Packing crews in warehouses and steel yards close crates and bundles wherever these happen to stand. They carry loose strapping coils to the work, and the strap spills, kinks and drags in the dirt. They need a portable strapping coil dispenser cart. One person wheels it to the load and pulls strap off by hand, with the hand tools beside it. Between bays it travels by forklift or hoist, so it has fork pockets and a lifting eye. It must tie to the fork carriage in transit. The strap's free end must stay within reach when let go.

The cart stands outdoors in damp and dust, and crosses rough concrete. The maker is a small steel fabrication shop that sells 600 a year. It has no large press, and tooling for any one piece must pay for itself within a year.

| Need | Target or limit |
|---|---|
| Coils, core diameter x width | 406 x 76, 406 x 152 and 203 x 203 mm |
| Full coil | up to 600 mm across, 60 kg |
| Strap width | 13 to 19 mm |
| Parking space | 1,050 wide, 850 deep, 1,300 mm high |
| Empty mass | 60 kg at most |
| Forks | 100 x 45 mm, at 450 to 550 mm centres |
| Hoisting | three times the loaded weight without yield |
| Steady pull, full coil | 40 N at most |
| Overrun after a 0.5 m/s pull stops | 0.5 m of strap at most |
| Tool space | 400 x 150 mm flat, 10 kg |
| Sills to cross | 20 mm |
| Works cost | 450 euros at most |

**Design reasoning**

**Three ways to travel, one frame**

At the limits, cart and coil weigh 120 kg, or 1,180 N. The hoisting case is three times that, 3.53 kN, and governs the upright parts. On wheels each side carries 590 N. Parked, the base must stand flat and take the strap's pull by friction.

| Choice | Taken | Alternative | Why it loses |
|---|---|---|---|
| Coil support | level spindle from one post | a post on each side | a second post must open or release its shaft for every coil |
| Post top | bent forward | straight | the eye would stand 122 mm behind the middle of a 152 mm coil |
| Wheels | outside the pockets | between them | the 294 mm gap leaves a track under 200 mm, against 798 mm |
| Wheel size | 400 mm, air-filled | 200 mm, solid | a 20 mm sill needs a push of 0.75 of the wheel load from rest, against 0.48 |
| Drag | roller with slip clutch | fixed rubber shoe | its drag follows the rubber's friction |

The 1,050 mm width allows the outboard wheels. Depth and height suit a stack: base, reel, strap guide, tray, handle. The disc's lowest edge is 161 mm up, 69 mm above the pockets.

**Hanging 60 kg from one side**

The worst coil is the 203 mm wide one, centred 140 mm ahead of the post. It bends the spindle with 590 N x 0.140 m = 83 N m, and the reel's own parts add about 22 N m. A 22 mm bar has a section modulus of 1,045 mm³, so it sees 100 MPa at rest and 300 MPa at three times the load. That calls for S355; S235 would yield.

The hub turns directly on the spindle in grease. A reel this slow doesn't earn ball bearings at this price. A 21 mm waist in the spindle stores grease between two journals.

**An eye above the coil**

The post is 38.1 mm square tube with a 3 mm wall. It bends 53 degrees at a radius of three depths, which puts the eye 170 mm ahead of the post's centreline. Hung upright, the moment is 3.53 kN x 0.170 m = 600 N m. The weakest section is at the spindle hole, where the modulus is about 2,140 mm³: 280 MPa in bending plus 13 MPa direct, 293 MPa in all. S355 is needed here too. The 6.35 mm eye plate has 10 mm of metal beside its hole, so 3,530 / (2 x 10 x 6.35) = 28 MPa.

**Three cores, one disc shape**

Each disc has two steps, 402 and 200 mm across, which enter the 406 and 203 mm cores. The same disc, turned round, serves both sides, so one spinning form makes all 1,200 a year. Press dies would break the tooling limit.

The inner disc is welded to the hub. The outer one is centred by a 34.9 mm threaded rod in its 35.7 mm hole, and a wing nut clamps it. A 76 mm coil uses the bare hub; wider coils use a screwed-on extension. A set screw bites a plain neck on the hub, so the extension can't unscrew with the nut. The clamping force closes through hub, extension and core, and doesn't press the reel against the frame.

**A drag that rubber doesn't decide**

A sprung arm lays a rubber roller on the inner disc's rim. The rim would drag a fixed shoe inward, at a 30 mm lever against 63 mm for the contact force. Pressed with 20 N, such a shoe would give 10 N of drag at a friction of 0.4 and 38 N at 1.0.

So the roller turns against a clutch: a 112 N spring squeezes its two nylon flanges between keyed steel washers. At a friction of 0.25 this gives 0.25 x 112 x 2 x 9 mm = 0.50 N m. Friction in the bushes brings the drag to about 20 N at the 28.5 mm groove radius. A lock nut adjusts it.

With the roller on the rim, the guide clears a coil of about 615 mm, so the brake works from the first turn of a 600 mm coil. An upward pull lifts the arm and eases the drag. After 33 degrees the upper roller meets the tray.

**Keeping the free end**

The strap passes between a rubber roller and a loose steel one. The steel roller's pin runs in slanted slots that fall towards the rubber. A pull rolls it up and opens the nip; a strap slipping back draws it in. The holding force is estimated at 5 N.

**Base and running gear**

Each pocket leaves 186 x 86 mm clear above the 3 mm straps that close its mouths from below. Those straps keep the cart from tipping off the forks. At 486 mm between pocket centres, 100 mm forks fit at 400 to 572 mm.

The axle lies 8 mm behind the base, so the rear edge rises as soon as the cart is tipped. The wheel load acts 67 mm outside the bracket: 590 N x 67 mm / 393 mm³ = 101 MPa in the 15.9 mm C45 axle.

The coil hangs far ahead of the axle, so tipping the loaded cart back by hand alone takes an estimated 250 N x 0.90 m = 225 N m. A foot tread, 150 mm wide, therefore rises from the rear member and passes under the axle. A foot that presses with 500 N, 157 mm behind the axle, gives 78 N m and leaves about 160 N for the hands. The tread ends 16 mm short of the tyres' rear and stands between the forks. With the cart tipped 40 degrees it clears the floor by about 40 mm. A 100 kg user on its very edge bends it with 981 N x 0.19 m = 186 N m. Its modulus is 1,008 mm³, so it sees 185 MPa; S355 yields at 1.9 times that, so a stamping boot is to be tested. The same user brings the load on each wheel of a full cart to 1,080 N, and 1,080 N x 67 mm / 393 mm³ = 184 MPa in the axle, which C45, yielding above 300 MPa, still bears.

**Making 600 a year**

| Pieces | Material | Process | What it asks |
|---|---|---|---|
| Pockets | S355, 3 mm | laser, press brake | inside radius of one thickness |
| Rear member; tray | S235, 6.35; 1.9 mm | laser, press brake | 10 mm inside radius in the plate |
| Foot tread | S355, 6.35 mm | laser, press brake | 10 mm inside radius, bent across the grain; grip holes near the edge |
| Gusset, axle brackets, eye | S355, 3 and 6.35 mm | laser | flat blanks |
| Straps, front member, tray ends | S235, 3 mm | laser | flat blanks |
| Post | S355 tube | tube bending, drilling | holes clear of the bend |
| Handle, spacers | S235 tube | sawing; vent hole in handle | stock sizes |
| Axle; guide stub, cross bar | C45; S235 bar | sawing; cross holes in axle and stub | stock diameters |
| Spindle; hub | S355; S235 | turning | weldable steel |
| Extension, collar, lower roller, roller pin | 11SMnPb30 | turning; flat milled on the pin | no welds; thread reliefs |
| Discs | DC01, 2.3 mm | spinning | sloped steps, open rim hem |
| Wing nut | ductile iron | casting, milling | 3 degrees of draft |
| Rubber rollers | natural rubber | moulding | bore 0.4 mm tight on the bushes |
| Guide cheeks, brake washers | S235 | laser; front cheek bent | tumbled edges |
| Springs | spring steel | coiling | play round stub and pin |

The frame is MIG welded in a jig and powder coated, with running faces masked. Bought parts are the 4.00-8 wheels with bearings, nylon bushes, pins, fasteners, grease nipples and the 8 mm safety chain. The chain's quick link is welded behind the post.

**Order of assembly**

1. Weld pockets, straps and cross members, then post, gusset, axle brackets and foot tread.
2. Weld spindle and stub behind the post only, which leaves a flat face in front for bush and spring. Add tray, handle, eye, tray ends and quick link; coat.
3. Fit axle, spacers, wheels, washers and cotters.
4. Slide on the torsion spring and drive in its pin. Fit bush, hub with inner disc, thrust washer and spring pin.
5. Build the guide, set its brake spring to 17 mm, slide it on the stub, hook the torsion spring over it and clamp the collar.
6. Fit extension with its set screw, coil, outer disc and nut. Hang the safety chain on its quick link.

**Check against the brief**

| Target | Verdict |
|---|---|
| Three coil sizes | met; the nut's thread is fully engaged on each |
| 600 mm, 60 kg coil | met; about 7 mm radial room under the guide, spindle at 100 MPa (111 MPa at the reel's own rating of 670 N) |
| 13 to 19 mm strap | width met, rollers about 36 mm wide; strap from the far end of a 203 mm coil comes in from 170 mm to the side, to be tested, and the guide must move forward if it binds |
| Parking space | met; 918 x 738 x 1,133 mm |
| Empty mass | to be weighed; about 55 kg by estimate |
| Forks | met; 186 x 86 mm clear |
| Hoisting | to be proof tested, for the welds; post 293 MPa against 355 (317 with 10 kg of tools aboard), spindle 300 MPa against 345, since S355 yields lower above 16 mm |
| Pull, full coil | to be tested; 20 N x 0.311 m at the rim and 0.9 N m in the spindle make 7.1 N m, and 7.1 / 0.30 m = 24 N |
| Overrun | missed on a wet rim until the arm spring presses harder; on a dry one 6.3 J / 7.1 N m x 0.30 m = 0.27 m, to be tested |
| Tool space | met, 438 x 180 mm flat; 10 kg load to be tested |
| 20 mm sills | missed from rest, 0.48 x 1,180 N = 570 N being too much for one person; needs a ramp unless a rolling start or crossing one wheel at a time, to be tested, carries it over |
| Free end, tie to forks | holding to be tested; 914 mm chain fitted, 254 mm ahead of the tyres' rear, its reach round a carriage to be tried |
| Works cost | not costed; one disc shape, spinning, the plain greased hub and bought wheels serve it; cost and the payback of form, pattern and moulds must be worked out before release |

Weak spots, all open:

- Tipping the loaded cart back still takes about 160 N by hand with a foot on the tread, and a slip drops 120 kg by the user's feet. Full body weight on the tread tips an empty cart back on its own. Axle place and tread length must be reworked against both, and the buyer asked what one person may push.
- On a nearly empty 203 mm core the pull rises to about 65 N; the buyer must say whether users may slacken the brake nut as the coil empties.
- The full drag needs a friction of about 0.7 between rubber and rim; a wet or oily rim may slip and lose drag. Below about 0.4 the overrun passes 0.5 m, so the arm's torsion spring must press harder, by an amount to be found on a wet rim; the guide will then be stiffer to lift.
- The fine thread takes 46 turns to free a 152 mm coil; if that is too slow for the buyer, it must be coarser.
- The tray has no drain holes and will hold rain; they must be added. Hub and axle are only oiled, and need plating or a rust test for outdoors.

The model that follows doesn't have the stronger arm spring, and I won't release it without one.

design.py (build123d, millimetres) builds the pieces and their assembly, and ends with product, the parts list, where each made piece names the folder of its shop programs. Its other words: bodies: what moves as one, the first standing still; joins: how the copies of a body hold; joints: a tree, each at 0 in the pose drawn; holds_by: the pair that keeps a setting, or hand, or load; stops: copies that meet at the end of a range; couples: gears, screws, belts and cables; springs: their two ends; cables: drawn only; order: each copy with the way it comes from, and how far; show: about six seconds of the product at work; set: formed after fitting; comes_out: pulls right out; prop: only held or worked on; in_place: wound, tied or threaded where it sits; carries: the load of its use; yearly: how many are made in a year; spec: the ratings, loads, sizes and flows of such a product; turn: leaves its place by turning. Part 1 of 2:

FILE: design.py
"""Strapping coil dispenser cart with fork pockets and a lifting eye."""
from math import acos, asin, atan2, degrees, hypot, radians, sqrt, tan

from build123d import *


# Stock
IN = 25.4
GA14, GA13, GA11, PLATE = 1.9, 2.28, 3.04, 6.35  # sheet is bent at an inside radius of its thickness
PLAY, COATED_PLAY, REEL_PLAY = 0.3, 0.8, 1  # between bare faces, in powder-coated holes, and at each end of the hub
EDGE, THREAD_EDGE, STUB_EDGE = 1, 1.5, 2  # chamfers

# Base
BASE_W, BASE_L = 678, 530
POCKET_W, POCKET_H = 192, 92  # takes a fork of 100 x 45 and more
POCKET_X, GAP_W = (BASE_W - POCKET_W) / 2, BASE_W - 2 * POCKET_W
POCKET_LINE = [(POCKET_W / 2, 0), (POCKET_W / 2, POCKET_H), (-POCKET_W / 2, POCKET_H), (-POCKET_W / 2, 0)]
SLIT_L, SLIT_PITCH, SLITS, SLIT_Z = 56, 92, 5, 23
SLIT_W, SLIT_DEPTH = 0.2, 0.3  # the hairline slits are scored, not cut through
STRAP_L, FRONT_H, FOOT_L = 95, 86, 118  # a strap closes each mouth from below
REAR_LINE, REAR_BEND_R = [(-FOOT_L, 0), (0, 0), (0, POCKET_H)], 10  # plate takes a wider bend
FOOT_TREAD, FOOT_TREAD_W = [(190, 155), (0, 86), (0, 20)], 150  # from its edge, under the axle, to the rear member's back
GRIP_D, GRIP_PITCH, GRIP_AT = 10, 32, 35  # holes that grip the sole

# Post
POST, POST_WALL, POST_CORNER, POST_Y = 1.5 * IN, 3, 4.5, 430  # POST_Y is its front face
POST_BACK = POST_Y + POST
POST_RISE, POST_BEND, POST_R, POST_ARM = 895, 53, 3 * POST, 134
POST_PATH_END = Pos(POST_Y + POST / 2 - POST_R, PLATE + POST_RISE) * Rot(Z=POST_BEND) * Pos(POST_R, POST_ARM)
POST_END = Plane.YZ.location * POST_PATH_END  # y runs out of the mouth, x through the upper face
DRAIN_D, DRAIN_AT = 6, 42
FOOT_DRAIN_D, FOOT_DRAIN_AT = 8, BASE_L - POST_Y - POST / 2  # lets water out of the post
GUSSET_W, GUSSET_RISE, GUSSET_TOE = 392, 138, 12
GUSSET_RUN = BASE_L - POST_BACK - GA11
GUSSET_H, GUSSET_LEAN = hypot(GUSSET_RUN, GUSSET_RISE), degrees(atan2(GUSSET_RUN, GUSSET_RISE))

# Tray, handle and eye; the tray's sizes run from the rear edge of its floor
TRAY_W, TRAY_Z = 438, 873
TRAY_LINE = [(-230, 85), (-186, 0), (0, 0), (0, 105), (-66, 138)]
NOTCH_W, NOTCH_Z = POST + 0.5, PLATE + POST_RISE - TRAY_Z
END_NOSE, END_SHOULDER, END_NECK, END_R = (-236, 94), (1, 110), (-48, 134), 27
HANDLE_D, HANDLE_WALL, HANDLE_AT = 26.9, 2.6, 34  # 3/4 inch pipe
HANDLE = (POST_END * Pos((POST + HANDLE_D) / 2, -HANDLE_AT)).position
VENT_D, VENT_AT = 4, 60
EYE_AT, EYE_R, EYE_HOLE_R, EYE_TIP_R, EYE_DROP, EYE_HEEL = (18, 36), 23.5, 13.5, 7, 18, 23

# Running gear
TYRE_D, TYRE_W, RIM_D, WHEEL_HUB, TYRE_GAP = 400, 100, 226, 90, 10  # 4.00-8
WHEEL_X = (BASE_W + TYRE_W) / 2 + TYRE_GAP
TREAD_PITCHES, LUG, LUG_H = 40, 21, 5
RIM_W, RIM_SEAT_R, RIM_SHEET = 70, 105, 3
AXLE_D, AXLE_Y, AXLE_Z, AXLE_L = 5 / 8 * IN, 538, TYRE_D / 2, 918
BRACKET_X, BRACKET_L, BRACKET_R = 332, 92, 22  # BRACKET_X is its outer face
SPACER_D, SPACER_WALL = 7 / 8 * IN, 2.8
SPACER_L = WHEEL_X - WHEEL_HUB / 2 - BRACKET_X - PLAY
AXLE_WASHER, PIN_WASHER = (17, 30, 3), (13, 24, 2.5)
AXLE_COTTER, PIN_COTTER = 4, 3.2
AXLE_COTTER_X = WHEEL_X + WHEEL_HUB / 2 + AXLE_WASHER[2] + 3.6

# Reel
REEL_Z, COIL_Y = 472, 403  # COIL_Y is the coil's rear face
CORE_D, COIL_W, COIL_D = 16 * IN, 6 * IN, 440
DISC_D, BEAD_R, BEAD_LIP, DISC_FILLET = 622, 5, 5, 7  # the bead is left open, so the mandrel's ring draws out of it
STEP, STEP_RUN, BIG_STEP_R, SMALL_STEP_R = 11, 13, 201, 100  # the steps enter standard cores of 16 and 8 inches
DOME_R, SEAT_R, SEAT_Z = 80, 42, 12
HANG_D, HANG_R, HANG_ANGLE = 4, 292, -69
ROD_D, ROD_PITCH = 1.375 * IN, IN / 12  # 1 3/8-12 UNF
HUB_Y = COIL_Y - SEAT_Z + GA13  # the flange's face, behind the inner disc
DISC_HOLE = ROD_D + COATED_PLAY  # the rod itself centres both discs
HUB_PLAIN, HUB_THREAD, HUB_L, HUB_BORE = 36, 82, 100, 7 / 8 * IN  # the thread runs from HUB_PLAIN to HUB_THREAD
HUB_FLANGE_D, HUB_FLANGE_T, NOSE_D = 75, 4, ROD_D - 2 * THREAD_EDGE
NECK_D, NECK_W, NECK_AT = 30.5, 10, (HUB_THREAD + HUB_L) / 2  # the set screw bites here, below the thread's root
NIPPLE_D, NIPPLE_AT = 6, 24  # the hub is greased while the coil is off
SPINDLE_D, SPINDLE_L, WELD_STUB = 22, 191, 4  # the hub runs on it in grease
WAIST_D, WAIST_FROM, WAIST_TO, WAIST_RAMP = 21, 96, 150, 2  # holds the grease between the two journals
TIP_D, TIP_AT, THRUST_WASHER = 14.5, POST_BACK + WELD_STUB - HUB_Y + HUB_L + REEL_PLAY, (15, 28, 2.5)  # the washer lies on the tip's shoulder
BUSH_D, BUSH_WALL, BUSH_L = 1.125 * IN, 3, POST_Y - HUB_Y - HUB_FLANGE_T - REEL_PLAY
ROLL_PIN_D, ROLL_PIN_L = 4, IN  # spring pins
REEL_PIN_AT = TIP_AT + THRUST_WASHER[2] + PLAY + ROLL_PIN_D / 2
COUPLER_D, COUPLER_L, COUPLER_THREAD, COUPLER_BORE, COUPLER_DEPTH = 2.125 * IN, 69, 34, 33, 48  # its floor seats on the hub's nose
TIP_ROOM_D, TIP_ROOM_DEPTH = 30, 63  # clears the spindle's tip, washer and pin
EXTENSION_Y, EXTENSION_L, RELIEF_D, RELIEF_W = HUB_Y - HUB_L + COUPLER_DEPTH, 178, 31.5, 5
SET_D, SET_PITCH, SET_L, SET_AT = 5 / 16 * IN, IN / 18, 3 / 8 * IN, COUPLER_DEPTH - HUB_L + NECK_AT  # 5/16-18 UNC
NUT_Y = COIL_Y - COIL_W + SEAT_Z - GA13
NUT_D, NUT_RIM, NUT_BOSS_D, NUT_H, NUT_DRAFT = 76, 6, 45, 18, 3
WING_SPAN, WING_ROOT, WING_TIP, WING_H = 122, 38, 26, 12

# Strap guide; its sizes run from the pivot, along the arm
PIVOT_Z, GUIDE_Y, GUIDE_W = 819, 390, 44  # GUIDE_Y is the rear cheek's rear face
STUB_D, STUB_L, PIVOT_HOLE = 0.75 * IN, 151, 19.45
ARM_W, ARM_TAIL, ARM_L, KNEE, LEG_L = 37, 27, 63, 16, 63
LEG = Pos(ARM_L, 0) * Rot(Z=-KNEE)
GUIDE_LINE = [(ARM_L + LEG_L + ARM_W / 2, GA11), (-ARM_TAIL, GA11), (-ARM_TAIL, 2 * GA11 - GUIDE_W)]
ROLLER_D, ROLLER_W, ROLLER_RECESS, ROLLER_HUB = 63, 35.5, 2, 34
PIN_D, PIN_L, PIN_HOLE_AT = IN / 2, 115, 5.5
LINER_BORE, LINER_D, LINER_L, FLANGE_D, FLANGE_T = PIN_D + 0.1, 5 / 8 * IN, 3 / 8 * IN, 7 / 8 * IN, IN / 16  # two nylon bushes in each rubber roller
ROLLER_BORE = LINER_D - 0.4
LOWER_D, LOWER_W, NIP_ANGLE = 1.25 * IN, 36, 6
LOWER_PIN_D, LOWER_PIN_L = 8, 50
WEDGE, SLOT_L, LOWER_LIFT = 15, 7, 3.5  # the slots run downhill into the nip at this angle, so a strap that slips back wedges itself
NIP = LEG * Rot(Z=NIP_ANGLE) * Pos(X=ROLLER_D / 2)
SLOT = NIP * Pos(X=LOWER_D / 2) * Rot(Z=90 - WEDGE)  # x runs up the slot from the lower roller's axis
BAR_D, BAR_L, BAR_AT = 5 / 16 * IN, 51, -13  # coils to 615 across pass under the whole guide with the brake roller on the rim

# Brake: a spring squeezes the grooved roller's bushes between two keyed washers, and the nut sets the drag, about 20 N at the rim
BRAKE_W, GROOVE_D, GROOVE_R = 37, 57, 6  # a shallow groove holds both rubber rollers clear of a full coil
WELL_D, WELL_DEPTH, BRAKE_WASHER_D = 27, 17, 24  # the spring lies in a well of the roller
BRAKE_WIRE, BRAKE_COIL_D, BRAKE_COILS, BRAKE_FREE, BRAKE_FITTED = 2.3, 19, 3, 22.5, 17  # 112 N
PIN_BACK, PIN_FLAT = 60, 5.05  # the pin stands out behind the rear cheek, and its flat keys it there
STUD_D, STUD_PITCH, STUD_L, STUD_THREAD, STUD_WASHER = 10, 1.5, 20, 17.5, (10.5, 20, 2)  # M10 at the pin's rear end
BRAKE_BACK = GA14 + FLANGE_T + BRAKE_W  # from the rear cheek to the roller's rear face
GROOVE_AT = GUIDE_Y + BRAKE_BACK - COIL_Y - BEAD_R

# Pivot and swing of the guide
COLLAR_D, COLLAR_L, COLLAR_SCREW, COLLAR_SCREW_L = 1.25 * IN, 37, 6, 10
REACH, MESH = PIVOT_Z - REEL_Z, (DISC_D + GROOVE_D) / 2 - 0.3  # the rim sinks into the rubber
ARM_DROP = degrees(asin((REACH**2 + ARM_L**2 - MESH**2) / (2 * REACH * ARM_L)))  # the brake roller lies on the rim
ARM_LIFT = ARM_DROP + degrees(asin((TRAY_Z - PIVOT_Z - ROLLER_D / 2) / ARM_L))  # the upper roller meets the tray

# Torsion spring round the stub: its tang curls round a spring pin and its hook over the rear cheek, so neither can slide off
WIRE, SPRING_R, SPRING_PITCH, WIRE_BEND, TANG, HOOK_AT, PRELOAD = 2.5, 12.25, 2.8, 5, 5, 26, 60
ANCHOR_Y = POST_Y - 9  # the pin lies level, and is driven from the left, clear of the tray
HOOK = Vector(HOOK_AT, (ARM_W + WIRE) / 2).rotate(Axis.Z, -ARM_DROP)
SPRING_LEG = sqrt(HOOK.length**2 - SPRING_R**2) - WIRE_BEND
SPRING_FROM = 90 + degrees(acos((ROLL_PIN_D + WIRE) / 2 / hypot(SPRING_R, WIRE_BEND)) + atan2(WIRE_BEND, SPRING_R))
SPRING_SWEEP = 7 * 360 + degrees(atan2(HOOK.Y, HOOK.X) - acos(SPRING_R / HOOK.length)) - SPRING_FROM
SPRING_Y, HOOK_L, HOOK_LIP = ANCHOR_Y - WIRE_BEND, 8, 5

# Safety chain for the fork carriage, stowed behind the post
LINK_D, LINK_PITCH, LINK_R, STRAND, SNAP_L, SNAP_R, CHAIN_Z = 8, 52, 12, 9, 64, 16, 730
LINK_X = (LINK_PITCH + LINK_D) / 2

NIPPLE = Pos(21, 0, 33) * Rot(Y=90)
HUB_NIPPLE = Pos(0, ROD_D / 2, NIPPLE_AT) * Rot(X=-90)
X, Y, Z = Vector(1, 0, 0), Vector(0, 1, 0), Vector(0, 0, 1)
UP = (Align.CENTER, Align.CENTER, Align.MIN)


def folded(line, t, inside=None):
    """Section of a bent sheet whose outer face follows the line; the metal lies on its left."""
    with BuildSketch(mode=Mode.PRIVATE) as section:
        with BuildLine():
            FilletPolyline(line, radius=(inside or t) + t)
            offset(amount=t, side=Side.LEFT)
        make_face()
    return section.sketch


def touch(point, centre, r, side):
    """Where a line from the point touches the circle."""
    way = Vector(point) - Vector(centre)
    return Vector(centre) + (way.normalized() * r).rotate(Axis.Z, side * degrees(acos(r / way.length)))


def near(shapes, *points):
    return [shapes.sort_by_distance(point)[0] for point in points]


def make_ring(bore, outside, length):
    with BuildPart() as ring:
        Cylinder(outside / 2, length, align=UP)
        Hole(bore / 2)
    return ring.part


def make_rod(d, length, edge, holes=(), hole_d=0):
    """A chamfered bar from z = 0 up, with cross holes along y."""
    with BuildPart() as rod:
        Cylinder(d / 2, length, align=UP)
        chamfer(rod.edges().filter_by(GeomType.CIRCLE), edge)
        for z in holes:
            with Locations(Pos(Z=z) * Rot(X=90)):
                Hole(hole_d / 2)
    return rod.part


def make_fork_pocket():
    with BuildPart() as pocket:
        extrude(folded(POCKET_LINE, GA11), BASE_L / 2, both=True)
        with Locations(Plane.XZ.offset(-SLIT_Z)), GridLocations(POCKET_W, SLIT_PITCH, 2, SLITS):
            Box(2 * SLIT_DEPTH, SLIT_L, SLIT_W, mode=Mode.SUBTRACT)
    return pocket.part


def make_pocket_strap():
    with BuildPart() as strap:
        Box(POCKET_W - 2 * GA11, STRAP_L, GA11, align=UP)
    return strap.part


def make_front_member():
    with BuildPart() as member:
        Box(GAP_W, FRONT_H, GA11, align=(Align.CENTER, Align.MIN, Align.MIN))
    return member.part


def make_rear_member():
    with BuildPart() as member:
        extrude(folded(REAR_LINE, PLATE, REAR_BEND_R), GAP_W / 2, both=True)
        with Locations(Pos(X=-FOOT_DRAIN_AT) * Rot(X=90)):
            Hole(FOOT_DRAIN_D / 2)
    return member.part


def make_foot_tread():
    (reach, rise), (_, heel) = FOOT_TREAD[:2]
    slope = degrees(atan2(rise - heel, reach))
    with BuildPart() as tread:
        extrude(folded(FOOT_TREAD, PLATE, REAR_BEND_R), FOOT_TREAD_W / 2, both=True)
        fillet(near(tread.edges(), *[(reach, rise - PLATE / 2, s * FOOT_TREAD_W / 2) for s in (-1, 1)]), 15)
        with Locations(Pos(reach, rise) * Rot(Z=slope) * Pos(X=-GRIP_AT) * Rot(X=90)), GridLocations(GRIP_PITCH, GRIP_PITCH, 2, 4):
            Hole(GRIP_D / 2)
    return tread.part


def make_gusset():
    with BuildPart() as gusset:
        with BuildSketch() as outline:
            half = [(GUSSET_W / 2, 0), (GUSSET_W / 2, GUSSET_TOE), (POST / 2, GUSSET_H)]
            Polygon(*half, *[(-x, y) for x, y in half[::-1]], align=None)
            fillet(outline.vertices().group_by(Axis.Y)[1], 10)
        extrude(amount=GA11)
    return gusset.part


def make_axle_bracket():
    heel, toe = (BASE_L - AXLE_Y, POCKET_H - AXLE_Z), (BASE_L - AXLE_Y - BRACKET_L, POCKET_H - AXLE_Z)
    with BuildPart() as bracket:
        with BuildSketch():
            Polygon(toe, heel, touch(heel, (0, 0), BRACKET_R, 1), touch(toe, (0, 0), BRACKET_R, -1), align=None)
            Circle(BRACKET_R)
            Circle((AXLE_D + COATED_PLAY) / 2, mode=Mode.SUBTRACT)
        extrude(amount=PLATE)
    return bracket.part


def make_post():
    with BuildPart() as post:
        with BuildLine(Plane.YZ) as path:
            rise = Line((0, 0), (0, POST_RISE))
            bend = JernArc((0, POST_RISE), (0, 1), POST_R, POST_BEND)
            PolarLine(bend @ 1, POST_ARM, 90 + POST_BEND)
        with BuildSketch():
            RectangleRounded(POST, POST, POST_CORNER)
            RectangleRounded(POST - 2 * POST_WALL, POST - 2 * POST_WALL, POST_CORNER - POST_WALL, mode=Mode.SUBTRACT)
        sweep()
        for z, d in ((REEL_Z, HUB_BORE), (PIVOT_Z, PIVOT_HOLE)):
            with Locations(Pos(Z=z - PLATE) * Rot(X=90)):
                Hole(d / 2, POST)
        with Locations(Pos(0, -POST_Y - POST / 2, -PLATE) * POST_END * Pos(-POST / 2, -DRAIN_AT) * Rot(Y=90)):
            Cylinder(DRAIN_D / 2, 3 * POST_WALL, mode=Mode.SUBTRACT)
    return post.part


def make_tray():
    with BuildPart() as tray:
        extrude(folded(TRAY_LINE, GA14), TRAY_W / 2, both=True)
        with Locations((0, NOTCH_Z)):  # the post's bend passes through the back and lip
            Box(100, 150, NOTCH_W, align=(Align.MAX, Align.MIN, Align.CENTER), mode=Mode.SUBTRACT)
    return tray.part


def make_tray_end():
    top, front, back = (HANDLE.Y - POST_Y, HANDLE.Z - TRAY_Z), (TRAY_LINE[1][0] - 1, -1), (1, -1)
    with BuildPart() as end:
        with BuildSketch() as outline:
            Polygon(END_NOSE, front, back, END_SHOULDER, END_NECK, touch(END_NECK, top, END_R, 1), touch(END_NOSE, top, END_R, -1), align=None)
            with Locations(top):
                Circle(END_R)
            fillet(near(outline.vertices(), END_NOSE, END_SHOULDER, END_NECK), 14)
            fillet(near(outline.vertices(), front, back), 5)
        extrude(amount=GA11)
    return end.part


def make_handle():
    with BuildPart() as handle:
        Cylinder(HANDLE_D / 2, TRAY_W)
        Hole(HANDLE_D / 2 - HANDLE_WALL)
        with Locations(Pos(Z=VENT_AT) * Rot(X=90)):
            Cylinder(VENT_D / 2, HANDLE_D, align=UP, mode=Mode.SUBTRACT)
    return handle.part


def make_lifting_eye():
    head = Pos(EYE_AT) * Rot(Z=-POST_BEND)  # its y is plumb
    crest, tail, front = EYE_AT[0] + EYE_R, HANDLE_D / 2 - HANDLE_AT, (head * Pos(-EYE_R, 0)).position
    chin = (-EYE_HEEL, front.Y - (front.X + EYE_HEEL) / tan(radians(POST_BEND)))
    tip = (head * Pos(0, -EYE_DROP)).position
    apex = (head * Pos(0, -EYE_DROP * EYE_HOLE_R / (EYE_HOLE_R - EYE_TIP_R))).position
    with BuildPart() as eye:
        with BuildSketch() as outline:
            Polygon((-EYE_HEEL, 0), (POST / 2, 0), (POST / 2, tail), (crest, tail), (crest, EYE_AT[1]), front, chin, align=None)
            with Locations(EYE_AT):
                Circle(EYE_R)
            fillet(near(outline.vertices(), chin), 20)
            with Locations(EYE_AT):
                Circle(EYE_HOLE_R, mode=Mode.SUBTRACT)
            with Locations(tip):
                Circle(EYE_TIP_R, mode=Mode.SUBTRACT)
            Polygon(touch(apex, tip, EYE_TIP_R, 1), touch(apex, EYE_AT, EYE_HOLE_R, 1), touch(apex, EYE_AT, EYE_HOLE_R, -1), touch(apex, tip, EYE_TIP_R, -1), align=None, mode=Mode.SUBTRACT)
        extrude(amount=PLATE)
    return eye.part


def make_spindle():
    r, waist = SPINDLE_D / 2, WAIST_D / 2
    with BuildPart() as spindle:
        with BuildSketch(Plane.XZ) as section:
            Polygon((0, 0), (r, 0), (r, WAIST_FROM), (waist, WAIST_FROM + WAIST_RAMP), (waist, WAIST_TO - WAIST_RAMP), (r, WAIST_TO), (r, TIP_AT),
                    (TIP_D / 2, TIP_AT), (TIP_D / 2, SPINDLE_L), (0, SPINDLE_L), align=None)
            chamfer(near(section.vertices(), (r, 0), (r, TIP_AT), (TIP_D / 2, SPINDLE_L)), EDGE)
        revolve()
        with Locations(Pos(Z=REEL_PIN_AT) * Rot(X=90)):
            Hole(ROLL_PIN_D / 2)
    return spindle.part


def make_guide_stub():
    return make_rod(STUB_D, STUB_L, STUB_EDGE, [POST_BACK + WELD_STUB - ANCHOR_Y], ROLL_PIN_D)


def make_axle():
    return make_rod(AXLE_D, AXLE_L, EDGE, [AXLE_L / 2 + s * AXLE_COTTER_X for s in (-1, 1)], AXLE_COTTER)


def make_wheel_spacer():
    return make_ring(SPACER_D - 2 * SPACER_WALL, SPACER_D, SPACER_L)


def make_spacer_bush():
    return make_ring(BUSH_D - 2 * BUSH_WALL, BUSH_D, BUSH_L)

def disc_face(inner_r):
    """The disc's face toward the coil, from inner_r out to the rim, which is rolled away from the coil into an open hem."""
    rim_r = DISC_D / 2 - BEAD_R
    with BuildLine(mode=Mode.PRIVATE) as face:
        FilletPolyline((inner_r, SEAT_Z), (SEAT_R, SEAT_Z), (DOME_R, 2 * STEP), (SMALL_STEP_R - STEP_RUN, 2 * STEP), (SMALL_STEP_R, STEP),
                       (BIG_STEP_R - STEP_RUN, STEP), (BIG_STEP_R, 0), (rim_r, 0), radius=DISC_FILLET)
        bead = JernArc((rim_r, 0), (1, 0), BEAD_R, -180)
        PolarLine(bead @ 1, BEAD_LIP, 180)
    return face.wire()


def make_disc():
    with BuildPart() as disc:
        with BuildSketch(Plane.XZ):
            with BuildLine():
                add(disc_face(DISC_HOLE / 2))
                offset(amount=GA13, side=Side.RIGHT)
            make_face()
        revolve()
        with Locations((HANG_R, 0)):
            Hole(HANG_D / 2)
    return disc.part


def make_hub():
    with BuildPart() as hub:
        Cylinder(ROD_D / 2, HUB_THREAD, align=UP)
        chamfer(hub.edges().sort_by(Axis.Z)[-1], THREAD_EDGE)
        Cylinder(NOSE_D / 2, HUB_L, align=UP)
        with Locations((0, 0, -HUB_FLANGE_T)):
            Cylinder(HUB_FLANGE_D / 2, HUB_FLANGE_T, align=UP)
        Hole(HUB_BORE / 2)
        with Locations((0, 0, NECK_AT - NECK_W / 2)):
            add(make_ring(NECK_D, ROD_D, NECK_W), mode=Mode.SUBTRACT)
        with Locations(HUB_NIPPLE):
            Hole(NIPPLE_D / 2, ROD_D / 2)
    return hub.part

def make_rod_extension():
    with BuildPart() as extension:
        Cylinder(COUPLER_D / 2, COUPLER_L, align=UP)
        chamfer(extension.edges().filter_by(GeomType.CIRCLE), EDGE)
        Cylinder(RELIEF_D / 2, EXTENSION_L, align=UP)
        with Locations((0, 0, COUPLER_L + RELIEF_W)):
            Cylinder(ROD_D / 2, EXTENSION_L - COUPLER_L - RELIEF_W, align=UP)
        chamfer(extension.faces().sort_by(Axis.Z)[-1].edges(), THREAD_EDGE)
        Cylinder(ROD_D / 2, COUPLER_THREAD, align=UP, mode=Mode.SUBTRACT)
        Cylinder(COUPLER_BORE / 2, COUPLER_DEPTH, align=UP, mode=Mode.SUBTRACT)
        Cylinder(TIP_ROOM_D / 2, TIP_ROOM_DEPTH, align=UP, mode=Mode.SUBTRACT)
        with Locations(Pos(Z=SET_AT) * Rot(X=-90)):
            Cylinder(SET_D / 2, COUPLER_D, align=UP, mode=Mode.SUBTRACT)
    return extension.part


def nut_casting():
    with BuildPart(mode=Mode.PRIVATE) as wings:
        with BuildSketch() as plan:
            half = [(WING_SPAN / 2, -WING_TIP / 2), (WING_SPAN / 2, WING_TIP / 2), (0, WING_ROOT / 2)]
            Polygon(*half, *[(-x, -y) for x, y in half], align=None)
            fillet([v for v in plan.vertices() if abs(v.X) > 1], 4)
        extrude(amount=NUT_H, taper=NUT_DRAFT)
        with BuildSketch(Plane.XZ):
            with BuildLine():
                Polyline((-WING_SPAN / 2, WING_H), (-WING_SPAN / 2, 0), (WING_SPAN / 2, 0), (WING_SPAN / 2, WING_H))
                ThreePointArc((WING_SPAN / 2, WING_H), (0, NUT_H - 0.5), (-WING_SPAN / 2, WING_H))
            make_face()
        extrude(amount=WING_ROOT, both=True, mode=Mode.INTERSECT)
        fillet(wings.faces().sort_by(Axis.Z)[-1].edges(), 2)
    with BuildPart() as nut:
        with BuildSketch(Plane.XZ) as section:
            rim, boss = (NUT_D / 2 - NUT_RIM * tan(radians(NUT_DRAFT)), NUT_RIM), (NUT_BOSS_D / 2 + 1, 2 * NUT_RIM)
            Polygon((0, 0), (NUT_D / 2, 0), rim, boss, (NUT_BOSS_D / 2 + 0.5, NUT_H), (0, NUT_H), align=None)
            fillet(near(section.vertices(), rim, boss), 3)
        revolve()
        add(wings.part)
    return nut.part


def make_wing_nut():
    with BuildPart() as nut:
        add(nut_casting())
        with Locations(Rot(X=180)):
            CounterSinkHole(ROD_D / 2, ROD_D / 2 + EDGE, counter_sink_angle=90)  # leads the thread on
    return nut.part


def pin_hole(play, keyed):
    """A hole for the roller pin; a keyed one follows its flat."""
    with BuildSketch(mode=Mode.PRIVATE) as hole:
        Circle((PIN_D + play) / 2)
        if keyed:
            split(bisect_by=Plane.XZ.offset(-PIN_FLAT - play / 2))
    return hole.sketch


def cheek(keyed=False):
    inset = ARM_W / 2 * tan(radians(KNEE / 2))
    toe, tip = [(LEG * Pos(LEG_L, s * ARM_W / 2)).position for s in (-1, 1)]
    knees = (ARM_L - inset, -ARM_W / 2), (ARM_L + inset, ARM_W / 2)
    with BuildSketch(mode=Mode.PRIVATE) as outline:
        Polygon((-ARM_TAIL, -ARM_W / 2), knees[0], toe, tip, knees[1], (-ARM_TAIL, ARM_W / 2), align=None)
        fillet(near(outline.vertices(), *knees), 10)
        fillet(near(outline.vertices(), toe, tip), 3)
        Circle((STUB_D + COATED_PLAY) / 2, mode=Mode.SUBTRACT)
        with Locations((ARM_L, 0)):
            add(pin_hole(COATED_PLAY, keyed), mode=Mode.SUBTRACT)
        with Locations(SLOT * Pos(X=LOWER_LIFT - (COATED_PLAY + SLOT_L) / 2)):
            SlotCenterToCenter(SLOT_L, LOWER_PIN_D + COATED_PLAY, mode=Mode.SUBTRACT)
    return outline.sketch


def make_rear_cheek():
    with BuildPart() as rear:
        extrude(cheek(keyed=True), GA11)
    return rear.part


def make_guide_bracket():
    """The front cheek with the bridge folded back from it."""
    with BuildPart() as bracket:
        extrude(cheek(), GUIDE_W, both=True)
        extrude(Plane.XZ * folded(GUIDE_LINE, GA11), ARM_L, both=True, mode=Mode.INTERSECT)
    return bracket.part


def make_cross_bar():
    with BuildPart() as bar:
        Cylinder(BAR_D / 2, BAR_L)
    return bar.part


def make_pivot_collar():
    with BuildPart() as collar:
        Cylinder(COLLAR_D / 2, COLLAR_L)
        chamfer(collar.edges().filter_by(GeomType.CIRCLE), EDGE)
        Hole(PIVOT_HOLE / 2)
        Cylinder(COLLAR_SCREW / 2, COLLAR_D, rotation=(-90, 0, 0), align=UP, mode=Mode.SUBTRACT)
    return collar.part


def make_upper_roller():
    with BuildPart() as roller:
        with BuildSketch(Plane.XZ) as section:
            half = [(ROLLER_BORE / 2, ROLLER_HUB / 2), (12, ROLLER_HUB / 2), (13, ROLLER_W / 2 - ROLLER_RECESS), (ROLLER_D / 2 - 7, ROLLER_W / 2 - ROLLER_RECESS),
                    (ROLLER_D / 2 - 5, ROLLER_W / 2), (ROLLER_D / 2, ROLLER_W / 2)]
            Polygon(*[(r, -z) for r, z in half], *half[::-1], align=None)
            fillet(section.vertices().group_by(Axis.X)[-1], 1.5)
        revolve()
    return roller.part


def make_brake_roller():
    with BuildPart() as roller:
        with BuildSketch(Plane.XZ) as section:
            with Locations((ROLLER_BORE / 2, 0)):
                Rectangle((ROLLER_D - ROLLER_BORE) / 2, BRAKE_W, align=Align.MIN)
            with Locations((GROOVE_D / 2 + GROOVE_R, GROOVE_AT)):
                Circle(GROOVE_R, mode=Mode.SUBTRACT)
            fillet(section.vertices().group_by(Axis.X)[-1], 2)
        revolve()
        Cylinder(WELL_D / 2, WELL_DEPTH, align=UP, mode=Mode.SUBTRACT)
    return roller.part


def make_roller_pin():
    with BuildPart() as pin:
        with Locations((0, 0, STUD_L)):
            Cylinder(PIN_D / 2, PIN_L - STUD_L, align=UP)
        Cylinder(STUD_D / 2, STUD_L, align=UP)
        ends = pin.edges().filter_by(GeomType.CIRCLE).sort_by(Axis.Z)
        chamfer([ends[0], ends[-1]], EDGE)
        with Locations((0, PIN_FLAT)):  # the flat's end bears on the rear cheek and takes the spring's pull
            Box(PIN_D, PIN_D, PIN_BACK + GA11, align=(Align.CENTER, Align.MIN, Align.MIN), mode=Mode.SUBTRACT)
        with Locations(Pos(Z=PIN_L - PIN_HOLE_AT) * Rot(X=90)):
            Hole(PIN_COTTER / 2)
    return pin.part


def make_brake_washer():
    with BuildPart() as washer:
        with BuildSketch():
            Circle(BRAKE_WASHER_D / 2)
            add(pin_hole(PLAY, keyed=True), mode=Mode.SUBTRACT)
        extrude(amount=GA14)
    return washer.part


def make_brake_spring():
    return make_ring(BRAKE_COIL_D - 2 * BRAKE_WIRE, BRAKE_COIL_D, BRAKE_FITTED)


def make_lower_roller():
    with BuildPart() as roller:
        Cylinder(LOWER_D / 2, LOWER_W)
        chamfer(roller.edges().filter_by(GeomType.CIRCLE), EDGE)
        Hole(LOWER_PIN_D / 2)
    return roller.part


def spring_path():
    with BuildLine(mode=Mode.PRIVATE) as path:
        coil = Helix(SPRING_PITCH, SPRING_PITCH * SPRING_SWEEP / 360, SPRING_R)
        leg = PolarLine(coil @ 1, SPRING_LEG, SPRING_SWEEP + 90)
        curl = TangentArc(coil @ 0, coil @ 0 - Z * 2 * WIRE_BEND, tangent=-Y)
        Line(curl @ 1, curl @ 1 + Y * TANG)
        end = leg
        for way, out, length in ((leg % 1, Z, HOOK_L), (Z, -(leg % 1), HOOK_LIP)):
            bend = TangentArc(end @ 1, end @ 1 + (way + out) * WIRE_BEND, tangent=way)
            end = Line(bend @ 1, bend @ 1 + out * length)
    return path.wire()


def make_guide_spring():
    path = spring_path()
    with BuildPart() as spring:
        with BuildSketch(Plane(path @ 0, z_dir=path % 0)):
            Circle(WIRE / 2)
        sweep(path=path)
    return spring.part


# Bought parts

def make_tyre():
    r, w, crown = TYRE_D / 2 - LUG_H, TYRE_W / 2, 80
    with BuildSketch(mode=Mode.PRIVATE) as cross:
        Rectangle(LUG, LUG * 0.4)
        Rectangle(LUG * 0.5, LUG * 0.8)
    lug = extrude(cross.sketch, -LUG_H - 2)
    rows = [Rot(Z=k % 2 * 180 / TREAD_PITCHES) * Pos(r - crown, 0) * Rot(Y=90 + 10.5 * k) * Pos(Z=crown + LUG_H) * Rot(Z=90) * lug for k in range(-2, 3)]
    ribs = [revolve(Plane.XZ * Polygon(*[(x, s * z) for x, z in ((r - 29, w - 6), (r - 29, w - 1), (r - 10, w - 4), (r - 4, w - 11), (r - 12, w - 11))], align=None), Axis.Z, 2.8) for s in (-1, 1)]
    with BuildPart() as tyre:
        with BuildSketch(Plane.XZ):
            with BuildLine():
                tread = CenterArc((r - crown, 0), crown, -28, 56)
                for s in (0, 1):
                    ThreePointArc(tread @ s, (r - 45, (2 * s - 1) * w), (RIM_D / 2, (2 * s - 1) * RIM_W / 2))
                Line((RIM_D / 2, -RIM_W / 2), (RIM_D / 2, RIM_W / 2))
            make_face()
            with Locations((r - 33, w - 2), (r - 33, 2 - w)):
                Circle(1.8)
            with Locations((r - 45, 0)):
                SlotOverall(2 * w - 11, 76, rotation=90, mode=Mode.SUBTRACT)
            with Locations((RIM_D / 2, 0)):
                Rectangle(RIM_D - 2 * RIM_SEAT_R, RIM_W - 2 * RIM_SHEET)  # the beads, between the rim's flanges
                Rectangle(50, 50, mode=Mode.SUBTRACT)
        revolve()
    blocks = rows + ribs + [Rot(Z=180 / TREAD_PITCHES) * rib for rib in ribs]
    return tyre.part + [Rot(Z=360 * i / TREAD_PITCHES) * block for i in range(TREAD_PITCHES) for block in blocks]


def make_rim():
    with BuildPart() as rim:
        with BuildSketch(Plane.XZ) as section:
            half = [(14, WHEEL_HUB / 2 - 2), (21, WHEEL_HUB / 2 - 2), (21, 20), (40, 19), (83, 5), (87, 19), (100, 21), (103, RIM_W / 2), (RIM_D / 2, RIM_W / 2)]
            Polygon(*[(r, -z) for r, z in half], *half[::-1], align=None)
            fillet([v for v in section.vertices() if 22 < v.X < RIM_D / 2 - 1], 4)
            with Locations((RIM_D / 2, 0)):
                Rectangle(RIM_D - 2 * RIM_SEAT_R, RIM_W - 2 * RIM_SHEET, mode=Mode.SUBTRACT)
        revolve()
        with Locations(Pos(-74, 0, -3) * Rot(X=180)):
            Cylinder(4, 28, align=UP)  # air valve
        with Locations(NIPPLE):
            Hole(3, 6)
    return rim.part


def make_wheel_bearings():
    with BuildPart() as bearings:
        Cylinder(14, WHEEL_HUB)
        with Locations((0, 0, WHEEL_HUB / 2 - 1), (0, 0, 1 - WHEEL_HUB / 2)):
            Cylinder(18, 2)
        Hole(AXLE_D / 2 + 0.01)
    return bearings.part


def make_grease_nipple():
    with BuildPart() as nipple:
        with BuildSketch():
            RegularPolygon(4.6, 6)
        extrude(amount=5)
        Cylinder(3, 8)
        Cylinder(2.2, 10, align=UP)
        with Locations((0, 0, 11)):
            Sphere(3.2)
    return nipple.part


def make_cotter(hole, length, shaft):
    """Split pin along z, through a shaft at the origin, with its legs opened."""
    d, eye, spread = 0.9 * hole, 0.65 * hole, radians(15)
    tail = length - shaft - 1
    with BuildPart() as pin:
        with Locations((0, 0, -shaft / 2 - 1)):
            Cylinder(d / 2, shaft + 1 + d / 2, align=UP)
        with Locations(Pos(Z=shaft / 2 + eye + d / 4) * Rot(X=90)):
            Torus(eye, d / 4)
        for s in (-1, 1):
            with Locations(Pos(s * d / 5, 0, -shaft / 2 - 0.5) * Rot(Y=180 - s * degrees(spread))):
                Cylinder(d / 4, tail, align=UP)
    return pin.part


def make_spring_pin():
    with BuildPart() as pin:
        Cylinder(ROLL_PIN_D / 2, ROLL_PIN_L)
        chamfer(pin.edges().filter_by(GeomType.CIRCLE), 0.4)
        Hole(ROLL_PIN_D / 2 - 0.8)
        Box(0.5, ROLL_PIN_D, ROLL_PIN_L, align=(Align.CENTER, Align.MAX, Align.CENTER), mode=Mode.SUBTRACT)
    return pin.part


def make_set_screw():
    with BuildPart() as screw:
        add(make_rod(SET_D, SET_L, 0.7))
        with BuildSketch(Plane.XY.offset(SET_L)):
            RegularPolygon(5 / 64 * IN, 6, major_radius=False)
        extrude(amount=-4, mode=Mode.SUBTRACT)
    return screw.part


def make_collar_screw():
    with BuildPart() as screw:
        with BuildSketch():
            RegularPolygon(5, 6, major_radius=False)
        extrude(amount=4)
        Cylinder(COLLAR_SCREW / 2, COLLAR_SCREW_L, rotation=(180, 0, 0), align=UP)
    return screw.part


def make_roller_bush():
    """Its flange stands on z = 0."""
    with BuildPart() as bush:
        Cylinder(FLANGE_D / 2, FLANGE_T, align=UP)
        with Locations((0, 0, FLANGE_T - LINER_L)):
            Cylinder(LINER_D / 2, LINER_L, align=UP)
        Hole(LINER_BORE / 2)
    return bush.part


def make_brake_nut():
    with BuildPart() as nut:
        with BuildSketch():
            RegularPolygon(8, 6, major_radius=False)
        extrude(amount=8.4)
        Cylinder(7.5, 11.4, align=UP)
        Hole(STUD_D / 2)
    return nut.part


def make_link(inside, r=LINK_R, sleeve=0):
    """A wire loop in the XZ plane that hangs from the origin; r is the radius of its top, and a sleeve closes its side."""
    top, bottom = (0, LINK_D / 2 - r), (0, LINK_R - LINK_D / 2 - inside)
    lean = degrees(asin((r - LINK_R) / (top[1] - bottom[1])))
    with BuildPart() as link:
        with BuildLine(Plane.XZ):
            upper = CenterArc(top, r, -lean, 180 + 2 * lean)
            lower = CenterArc(bottom, LINK_R, 180 + lean, 180 - 2 * lean)
            Line(upper @ 1, lower @ 0)
            Line(lower @ 1, upper @ 0)
        a, b = lower @ 1, upper @ 0
        with BuildSketch(Plane(b, z_dir=b - a)):
            Circle(LINK_D / 2)
        sweep()
        if sleeve:
            with Locations(Plane((a + b) / 2, z_dir=b - a)):
                Cylinder(sleeve / 2, inside / 3)
    return link.part


def make_safety_chain():
    """Two strands hang from the quick link, the left one by the snap hook; one link lies across at their foot."""
    link, slack = make_link(LINK_PITCH).solid(), SNAP_L - LINK_PITCH
    places = [Pos(x, 0, -drop - i * LINK_PITCH) * Rot(Z=90 * (i % 2)) for x, drop, first in ((LINK_X, 0, 0), (-LINK_X, slack, 1)) for i in range(first, STRAND)]
    foot = Pos(Z=(LINK_D - slack) / 2 - STRAND * LINK_PITCH) * Rot(Y=90 - degrees(asin(slack / 2 / LINK_X))) * Rot(Z=90) * Pos(Z=LINK_PITCH / 2)
    hook = Pos(X=-LINK_X) * Rot(Z=180) * make_link(SNAP_L, SNAP_R, sleeve=9).solid()
    return Part([hook, *[place * link for place in [*places, foot]]])


def make_strapping_coil():
    with BuildPart() as coil:
        add(make_ring(CORE_D, COIL_D, COIL_W))
        with Locations(*[(0, 0, COIL_W * i / 12) for i in range(1, 12)]):  # between the turns of 1/2 inch strap
            Torus(COIL_D / 2, 0.8, mode=Mode.SUBTRACT)
    return coil.part


def front(y, z, x=0):
    """A place whose z points to the viewer."""
    return Pos(x, y, z) * Plane.XZ.location


def side(x, y, z):
    """A place whose z points to the right."""
    return Pos(x, y, z) * Plane.YZ.location


def at(place):
    return list(place.position)


ARM = front(GUIDE_Y, PIVOT_Z) * Rot(Z=-ARM_DROP)
ARM_MID = ARM * Pos(Z=GUIDE_W / 2)
ROLLER_PIN = ARM * Pos(X=ARM_L)
UPPER, LOWER, STRAP_NIP = ARM_MID * LEG, ARM_MID * SLOT, ARM_MID * NIP
NIP_Y = STRAP_NIP.position.Y
BRAKE = ROLLER_PIN * Pos(Z=-BRAKE_BACK)
WELL = BRAKE * Pos(Z=WELL_DEPTH) * Rot(Y=180)  # the well's floor; z points to the rear
BRAKE_SPRING = WELL * Pos(Z=FLANGE_T + GA14)
SPINDLE, HUB = front(POST_BACK + WELD_STUB, REEL_Z), front(HUB_Y, REEL_Z)
SPRING = front(SPRING_Y, PIVOT_Z) * Rot(Z=SPRING_FROM)
AXLE_ENDS = [Pos(0, AXLE_Y, AXLE_Z) * Rot(Z=turn) * Plane.YZ.location for turn in (0, 180)]
WHEELS = [end * Pos(Z=WHEEL_X) * Rot(Z=200) for end in AXLE_ENDS]
CHAIN = Pos(0, POST_BACK + LINK_R + LINK_D / 2, CHAIN_Z)

if __name__ == "__main__":
    pocket, strap, bracket, tray_end, disc = make_fork_pocket(), make_pocket_strap(), make_axle_bracket(), make_tray_end(), make_disc()
    tyre, rim, bearings, nipple, spacer = make_tyre(), make_rim(), make_wheel_bearings(), make_grease_nipple(), make_wheel_spacer()
    axle_washer, spring_pin, roller_bush, brake_washer = make_ring(*AXLE_WASHER), make_spring_pin(), make_roller_bush(), make_brake_washer()
    axle_cotter, pin_cotter = make_cotter(AXLE_COTTER, 1.5 * IN, AXLE_D), make_cotter(PIN_COTTER, 0.75 * IN, PIN_D)
    assembly = Compound(children=[
        *[front(BASE_L / 2, 0, s * POCKET_X) * pocket for s in (1, -1)],  # Fork pocket
        *[Pos(s * POCKET_X, y) * strap for s in (1, -1) for y in (STRAP_L / 2, BASE_L - STRAP_L / 2)],  # Pocket strap
        front(GA11, 0) * make_front_member(),  # Front member-1
        side(0, BASE_L, 0) * make_rear_member(),  # Rear member-1
        side(0, BASE_L, 0) * make_foot_tread(),  # Foot tread-1
        Pos(0, POST_Y + POST / 2, PLATE) * make_post(),  # Post-1
        front(BASE_L, POCKET_H) * Rot(X=GUSSET_LEAN) * Pos(Y=GA11 * tan(radians(GUSSET_LEAN))) * make_gusset(),  # Gusset-1
        *[side(x, AXLE_Y, AXLE_Z) * bracket for x in (BRACKET_X - PLATE, -BRACKET_X)],  # Axle bracket
        SPINDLE * make_spindle(),  # Spindle-1
        front(POST_BACK + WELD_STUB, PIVOT_Z) * Rot(Z=90) * make_guide_stub(),  # Guide stub-1
        side(0, POST_Y, TRAY_Z) * make_tray(),  # Tray-1
        *[side(x, POST_Y, TRAY_Z) * tray_end for x in (TRAY_W / 2, -TRAY_W / 2 - GA11)],  # Tray end

        side(*HANDLE) * make_handle(),  # Handle-1
        POST_END * Pos(Z=-PLATE / 2) * make_lifting_eye(),  # Lifting eye-1
        CHAIN * Pos(LINK_PITCH / 2, 0, -LINK_D / 2) * Rot(Y=90) * Rot(Z=90) * make_link(LINK_PITCH, sleeve=13),  # Quick link-1
        CHAIN * make_safety_chain(),  # Safety chain-1
        side(-AXLE_L / 2, AXLE_Y, AXLE_Z) * make_axle(),  # Axle-1
        *[end * Pos(Z=BRACKET_X) * spacer for end in AXLE_ENDS],  # Wheel spacer
        *[wheel * tyre for wheel in WHEELS],  # Tyre
        *[wheel * rim for wheel in WHEELS],  # Rim
        *[wheel * bearings for wheel in WHEELS],  # Wheel bearings
        *[wheel * NIPPLE * nipple for wheel in WHEELS],  # Grease nipple
        *[end * Pos(Z=WHEEL_X + WHEEL_HUB / 2) * axle_washer for end in AXLE_ENDS],  # Axle washer
        *[end * Pos(Z=AXLE_COTTER_X) * Rot(X=-90) * axle_cotter for end in AXLE_ENDS],  # Axle cotter
        front(POST_Y, REEL_Z) * make_spacer_bush(),  # Spacer bush-1
        HUB * make_hub(),  # Hub-1
        HUB * HUB_NIPPLE * nipple,  # Hub nipple-1
        front(COIL_Y, REEL_Z) * Rot(Z=180 + HANG_ANGLE) * disc,  # Disc-1
        front(COIL_Y - COIL_W, REEL_Z) * Rot(Z=HANG_ANGLE) * Rot(X=180) * disc,  # Disc-2
        SPINDLE * Pos(Z=TIP_AT) * make_ring(*THRUST_WASHER),  # Thrust washer-1
        SPINDLE * Pos(Z=REEL_PIN_AT) * Rot(X=-90) * spring_pin,  # Spring pin-1
        side((STUB_D - ROLL_PIN_L) / 2, ANCHOR_Y, PIVOT_Z) * spring_pin,  # Spring pin-2
        front(EXTENSION_Y, REEL_Z) * make_rod_extension(),  # Rod extension-1

        Pos(0, EXTENSION_Y - SET_AT, REEL_Z + NECK_D / 2) * make_set_screw(),  # Set screw-1
        front(COIL_Y, REEL_Z) * make_strapping_coil(),  # Strapping coil-1
        front(NUT_Y, REEL_Z) * make_wing_nut(),  # Wing nut-1
        ARM * Pos(Z=GUIDE_W - GA11) * make_guide_bracket(),  # Guide bracket-1
        ARM * make_rear_cheek(),  # Rear cheek-1
        ARM_MID * LEG * Pos(LEG_L + BAR_D / 2, BAR_AT) * make_cross_bar(),  # Cross bar-1
        front(GUIDE_Y - GUIDE_W / 2, PIVOT_Z) * make_pivot_collar(),  # Pivot collar-1
        Pos(0, GUIDE_Y - GUIDE_W / 2, PIVOT_Z + STUB_D / 2 + COLLAR_SCREW_L) * make_collar_screw(),  # Collar screw-1
        SPRING * make_guide_spring(),  # Guide spring-1
        ROLLER_PIN * Pos(Z=-PIN_BACK) * make_roller_pin(),  # Roller pin-1
        UPPER * make_upper_roller(),  # Upper roller-1
        BRAKE * make_brake_roller(),  # Brake roller-1
        *[face * roller_bush for face in (UPPER * Pos(Z=ROLLER_HUB / 2), UPPER * Rot(Y=180) * Pos(Z=ROLLER_HUB / 2), BRAKE * Pos(Z=BRAKE_W), WELL)],  # Roller bush
        *[face * Pos(Z=FLANGE_T) * brake_washer for face in (BRAKE * Pos(Z=BRAKE_W), WELL)],  # Brake washer
        BRAKE_SPRING * make_brake_spring(),  # Brake spring-1
        BRAKE_SPRING * Pos(Z=BRAKE_FITTED) * make_ring(*STUD_WASHER),  # Nut washer-1
        BRAKE_SPRING * Pos(Z=BRAKE_FITTED + STUD_WASHER[2]) * make_brake_nut(),  # Brake nut-1
        ROLLER_PIN * Pos(Z=GUIDE_W) * make_ring(*PIN_WASHER),  # Pin washer-1
        ROLLER_PIN * Pos(Z=PIN_L - PIN_BACK - PIN_HOLE_AT) * Rot(X=-90) * pin_cotter,  # Pin cotter-1
        LOWER * make_lower_roller(),  # Lower roller-1
        LOWER * Pos(Z=-LOWER_PIN_L / 2) * make_rod(LOWER_PIN_D, LOWER_PIN_L, 0.8),  # Grooved pin-1
    ])

BLUE, YELLOW, GREEN, STEEL = "#1668c4 paint", "#fdb813 paint", "#3fb583 plastic", "mild steel S235"
WHEEL = "pneumatic wheel 4.00-8, 400 x 100, block tread, 5/8 inch ball bearings, 200 kg"


def made(name, material=STEEL, finish=BLUE, **more):
    return {name: {"folder": name.lower().replace(" ", "_"), "material": material, "finish": finish, **more}}


def thread(male, start, end, d=ROD_D, pitch=ROD_PITCH):
    return {"male": male, "d": d, "pitch": pitch, "from": start, "to": end}


def copies(name, *numbers):
    return [f"{name}-{n}" for n in numbers]


def welds(copy, *others):
    return [[copy, other, "weld"] for other in others]  # MIG fillets


def put(names, way, travel):
    return {"put": names if isinstance(names, list) else [names], "from": list(way), "travel": travel}


ARM_UP, LEG_DOWN, SLOT_UP = Plane(ARM).y_dir, Plane(UPPER).x_dir, Plane(LOWER).x_dir
S355, FREE_STEEL, ZINC = "structural steel S355", "free-cutting steel 11SMnPb30", "zinc steel"

product = {
    "name": "Strapping coil dispenser cart",
    "yearly": 600,
    "pieces": {
        **made("Fork pocket", S355), **made("Pocket strap"), **made("Front member"), **made("Rear member"), **made("Foot tread", S355), **made("Gusset", S355), **made("Axle bracket", S355),
        **made("Post", S355), **made("Tray"), **made("Tray end"), **made("Handle"), **made("Lifting eye", S355), **made("Guide stub"),
        **made("Spindle", S355), **made("Guide bracket"), **made("Rear cheek"), **made("Cross bar"), **made("Pivot collar", FREE_STEEL),
        **made("Axle", "steel C45", "oiled steel"), **made("Wheel spacer", finish=ZINC), **made("Spacer bush", finish=ZINC),
        **made("Disc", "steel DC01", YELLOW),
        **made("Hub", finish="oiled steel", threads=[thread(True, [0, 0, HUB_PLAIN], [0, 0, HUB_THREAD]), thread(False, at(HUB_NIPPLE), [0, HUB_BORE / 2, NIPPLE_AT], NIPPLE_D, 1)]),
        **made("Rod extension", FREE_STEEL, ZINC, threads=[thread(False, [0, 0, 0], [0, 0, COUPLER_THREAD]), thread(True, [0, 0, COUPLER_L + RELIEF_W], [0, 0, EXTENSION_L]),
                                                         thread(False, [0, COUPLER_BORE / 2, SET_AT], [0, COUPLER_D / 2, SET_AT], SET_D, SET_PITCH)]),
        **made("Wing nut", "ductile iron", threads=[thread(False, [0, 0, 0], [0, 0, NUT_H])]),
        **made("Upper roller", "rubber NR", "black rubber"), **made("Brake roller", "rubber NR", "black rubber"),
        **made("Roller pin", FREE_STEEL, ZINC, threads=[thread(True, [0, 0, 0], [0, 0, STUD_THREAD], STUD_D, STUD_PITCH)]),
        **made("Lower roller", FREE_STEEL, ZINC), **made("Guide spring", "spring steel", ZINC, flexible=True),
        **made("Brake washer", finish=ZINC), **made("Brake spring", "spring steel", ZINC),
        "Tyre": {"bought": WHEEL, "material": "rubber", "finish": "black rubber", "grams": 2030},
        "Rim": {"bought": WHEEL, "material": STEEL, "finish": "white paint", "grams": 1965, "threads": [thread(False, at(NIPPLE), at(NIPPLE * Pos(Z=-6)), 6, 1)]},
        "Wheel bearings": {"bought": WHEEL, "material": "bearing steel", "finish": "steel", "grams": 240},
        "Grease nipple": {"bought": WHEEL, "material": "brass", "finish": "brass", "grams": 4, "threads": [thread(True, [0, 0, 0], [0, 0, -4], 6, 1)]},
        "Axle washer": {"bought": "ISO7089 M16"},
        "Pin washer": {"bought": "ISO7089 M12"},
        "Thrust washer": {"bought": "ISO7089 M14"},
        "Nut washer": {"bought": "ISO7089 M10"},
        "Brake nut": {"bought": "ISO7040 M10"},
        "Roller bush": {"bought": "flanged nylon bush 1/2 x 5/8 x 3/8 inch, flange 7/8 x 1/16", "material": "PA6", "finish": "black plastic", "grams": 1.1},
        "Hub nipple": {"bought": "straight grease nipple M6", "material": "brass", "finish": "brass", "grams": 4, "threads": [thread(True, [0, 0, 0], [0, 0, -4], NIPPLE_D, 1)]},
        "Axle cotter": {"bought": "split cotter pin 5/32 x 1 1/2 inch", "material": "mild steel", "finish": ZINC, "grams": 3, "set": True},
        "Pin cotter": {"bought": "split cotter pin 1/8 x 3/4 inch", "material": "mild steel", "finish": ZINC, "grams": 1.3, "set": True},
        "Spring pin": {"bought": "slotted spring pin 5/32 x 1 inch", "material": "spring steel", "finish": "oiled spring steel", "grams": 1.6},
        "Set screw": {"bought": "socket set screw 5/16-18 UNC x 3/8, cup point", "material": "steel", "finish": "blackened steel", "grams": 3,
                      "threads": [thread(True, [0, 0, 0], [0, 0, SET_L], SET_D, SET_PITCH)]},
        "Collar screw": {"bought": "ISO4017 M6x10"},  # fitted with thread-locking compound
        "Grooved pin": {"bought": "centre-grooved pin 8 x 50, ISO 8742", "material": "steel", "finish": ZINC, "grams": 20},
        "Quick link": {"bought": "quick link 5/16 inch, plain steel", "material": "mild steel", "finish": BLUE, "grams": 70},  # its gate is taped over while the frame is coated
        "Safety chain": {"bought": "safety chain 5/16 x 36 inch with self-closing snap hook", "material": "mild steel", "finish": ZINC, "grams": 1120},
        "Strapping coil": {"bought": "polyester strapping 1/2 inch on a 16 x 6 inch core, part used", "material": "PET", "finish": GREEN, "grams": 4000, "prop": True},
    },
    "bodies": {
        "frame": ["Post-1"],
        # The wing nut draws both discs against the ends of the core, and friction makes them turn as one
        "reel": ["Hub-1", "Hub nipple-1", "Disc-1", "Disc-2", "Rod extension-1", "Set screw-1", "Strapping coil-1"],
        "nut": ["Wing nut-1"],
        "guide": ["Guide bracket-1", "Rear cheek-1", "Cross bar-1", "Roller pin-1", "Pin washer-1", "Pin cotter-1", *copies("Brake washer", 1, 2), "Brake spring-1", "Nut washer-1", "Brake nut-1"],
        "upper roller": ["Upper roller-1", *copies("Roller bush", 1, 2)],
        "brake roller": ["Brake roller-1", *copies("Roller bush", 3, 4)],
        "lower roller": ["Lower roller-1", "Grooved pin-1"],
        "right wheel": ["Tyre-1", "Rim-1", "Grease nipple-1"],
        "left wheel": ["Tyre-2", "Rim-2", "Grease nipple-2"],
    },
    "joins": [
        *welds("Fork pocket-1", *copies("Pocket strap", 1, 2), "Front member-1", "Rear member-1", "Gusset-1", "Axle bracket-1"),
        *welds("Fork pocket-2", *copies("Pocket strap", 3, 4), "Front member-1", "Rear member-1", "Gusset-1", "Axle bracket-2"),
        # Spindle and stub are welded behind the post only, so bush and spring have a flat face before it
        *welds("Post-1", "Rear member-1", "Gusset-1", "Spindle-1", "Guide stub-1", "Tray-1", "Handle-1", "Lifting eye-1", "Quick link-1"),
        *welds("Tray-1", *copies("Tray end", 1, 2)), *welds("Handle-1", *copies("Tray end", 1, 2), "Lifting eye-1"),
        *welds("Gusset-1", "Rear member-1"), *welds("Rear member-1", "Foot tread-1"), *welds("Hub-1", "Disc-1"), *welds("Guide bracket-1", "Rear cheek-1", "Cross bar-1"), *welds("Rear cheek-1", "Cross bar-1"),
        ["Spring pin-1", "Spindle-1", "press"], ["Spring pin-2", "Guide stub-1", "press"], ["Grooved pin-1", "Lower roller-1", "press"],
        *[["Upper roller-1", bush, "press"] for bush in copies("Roller bush", 1, 2)], *[["Brake roller-1", bush, "press"] for bush in copies("Roller bush", 3, 4)],
        ["Safety chain-1", "Quick link-1", "linked"],
    ],
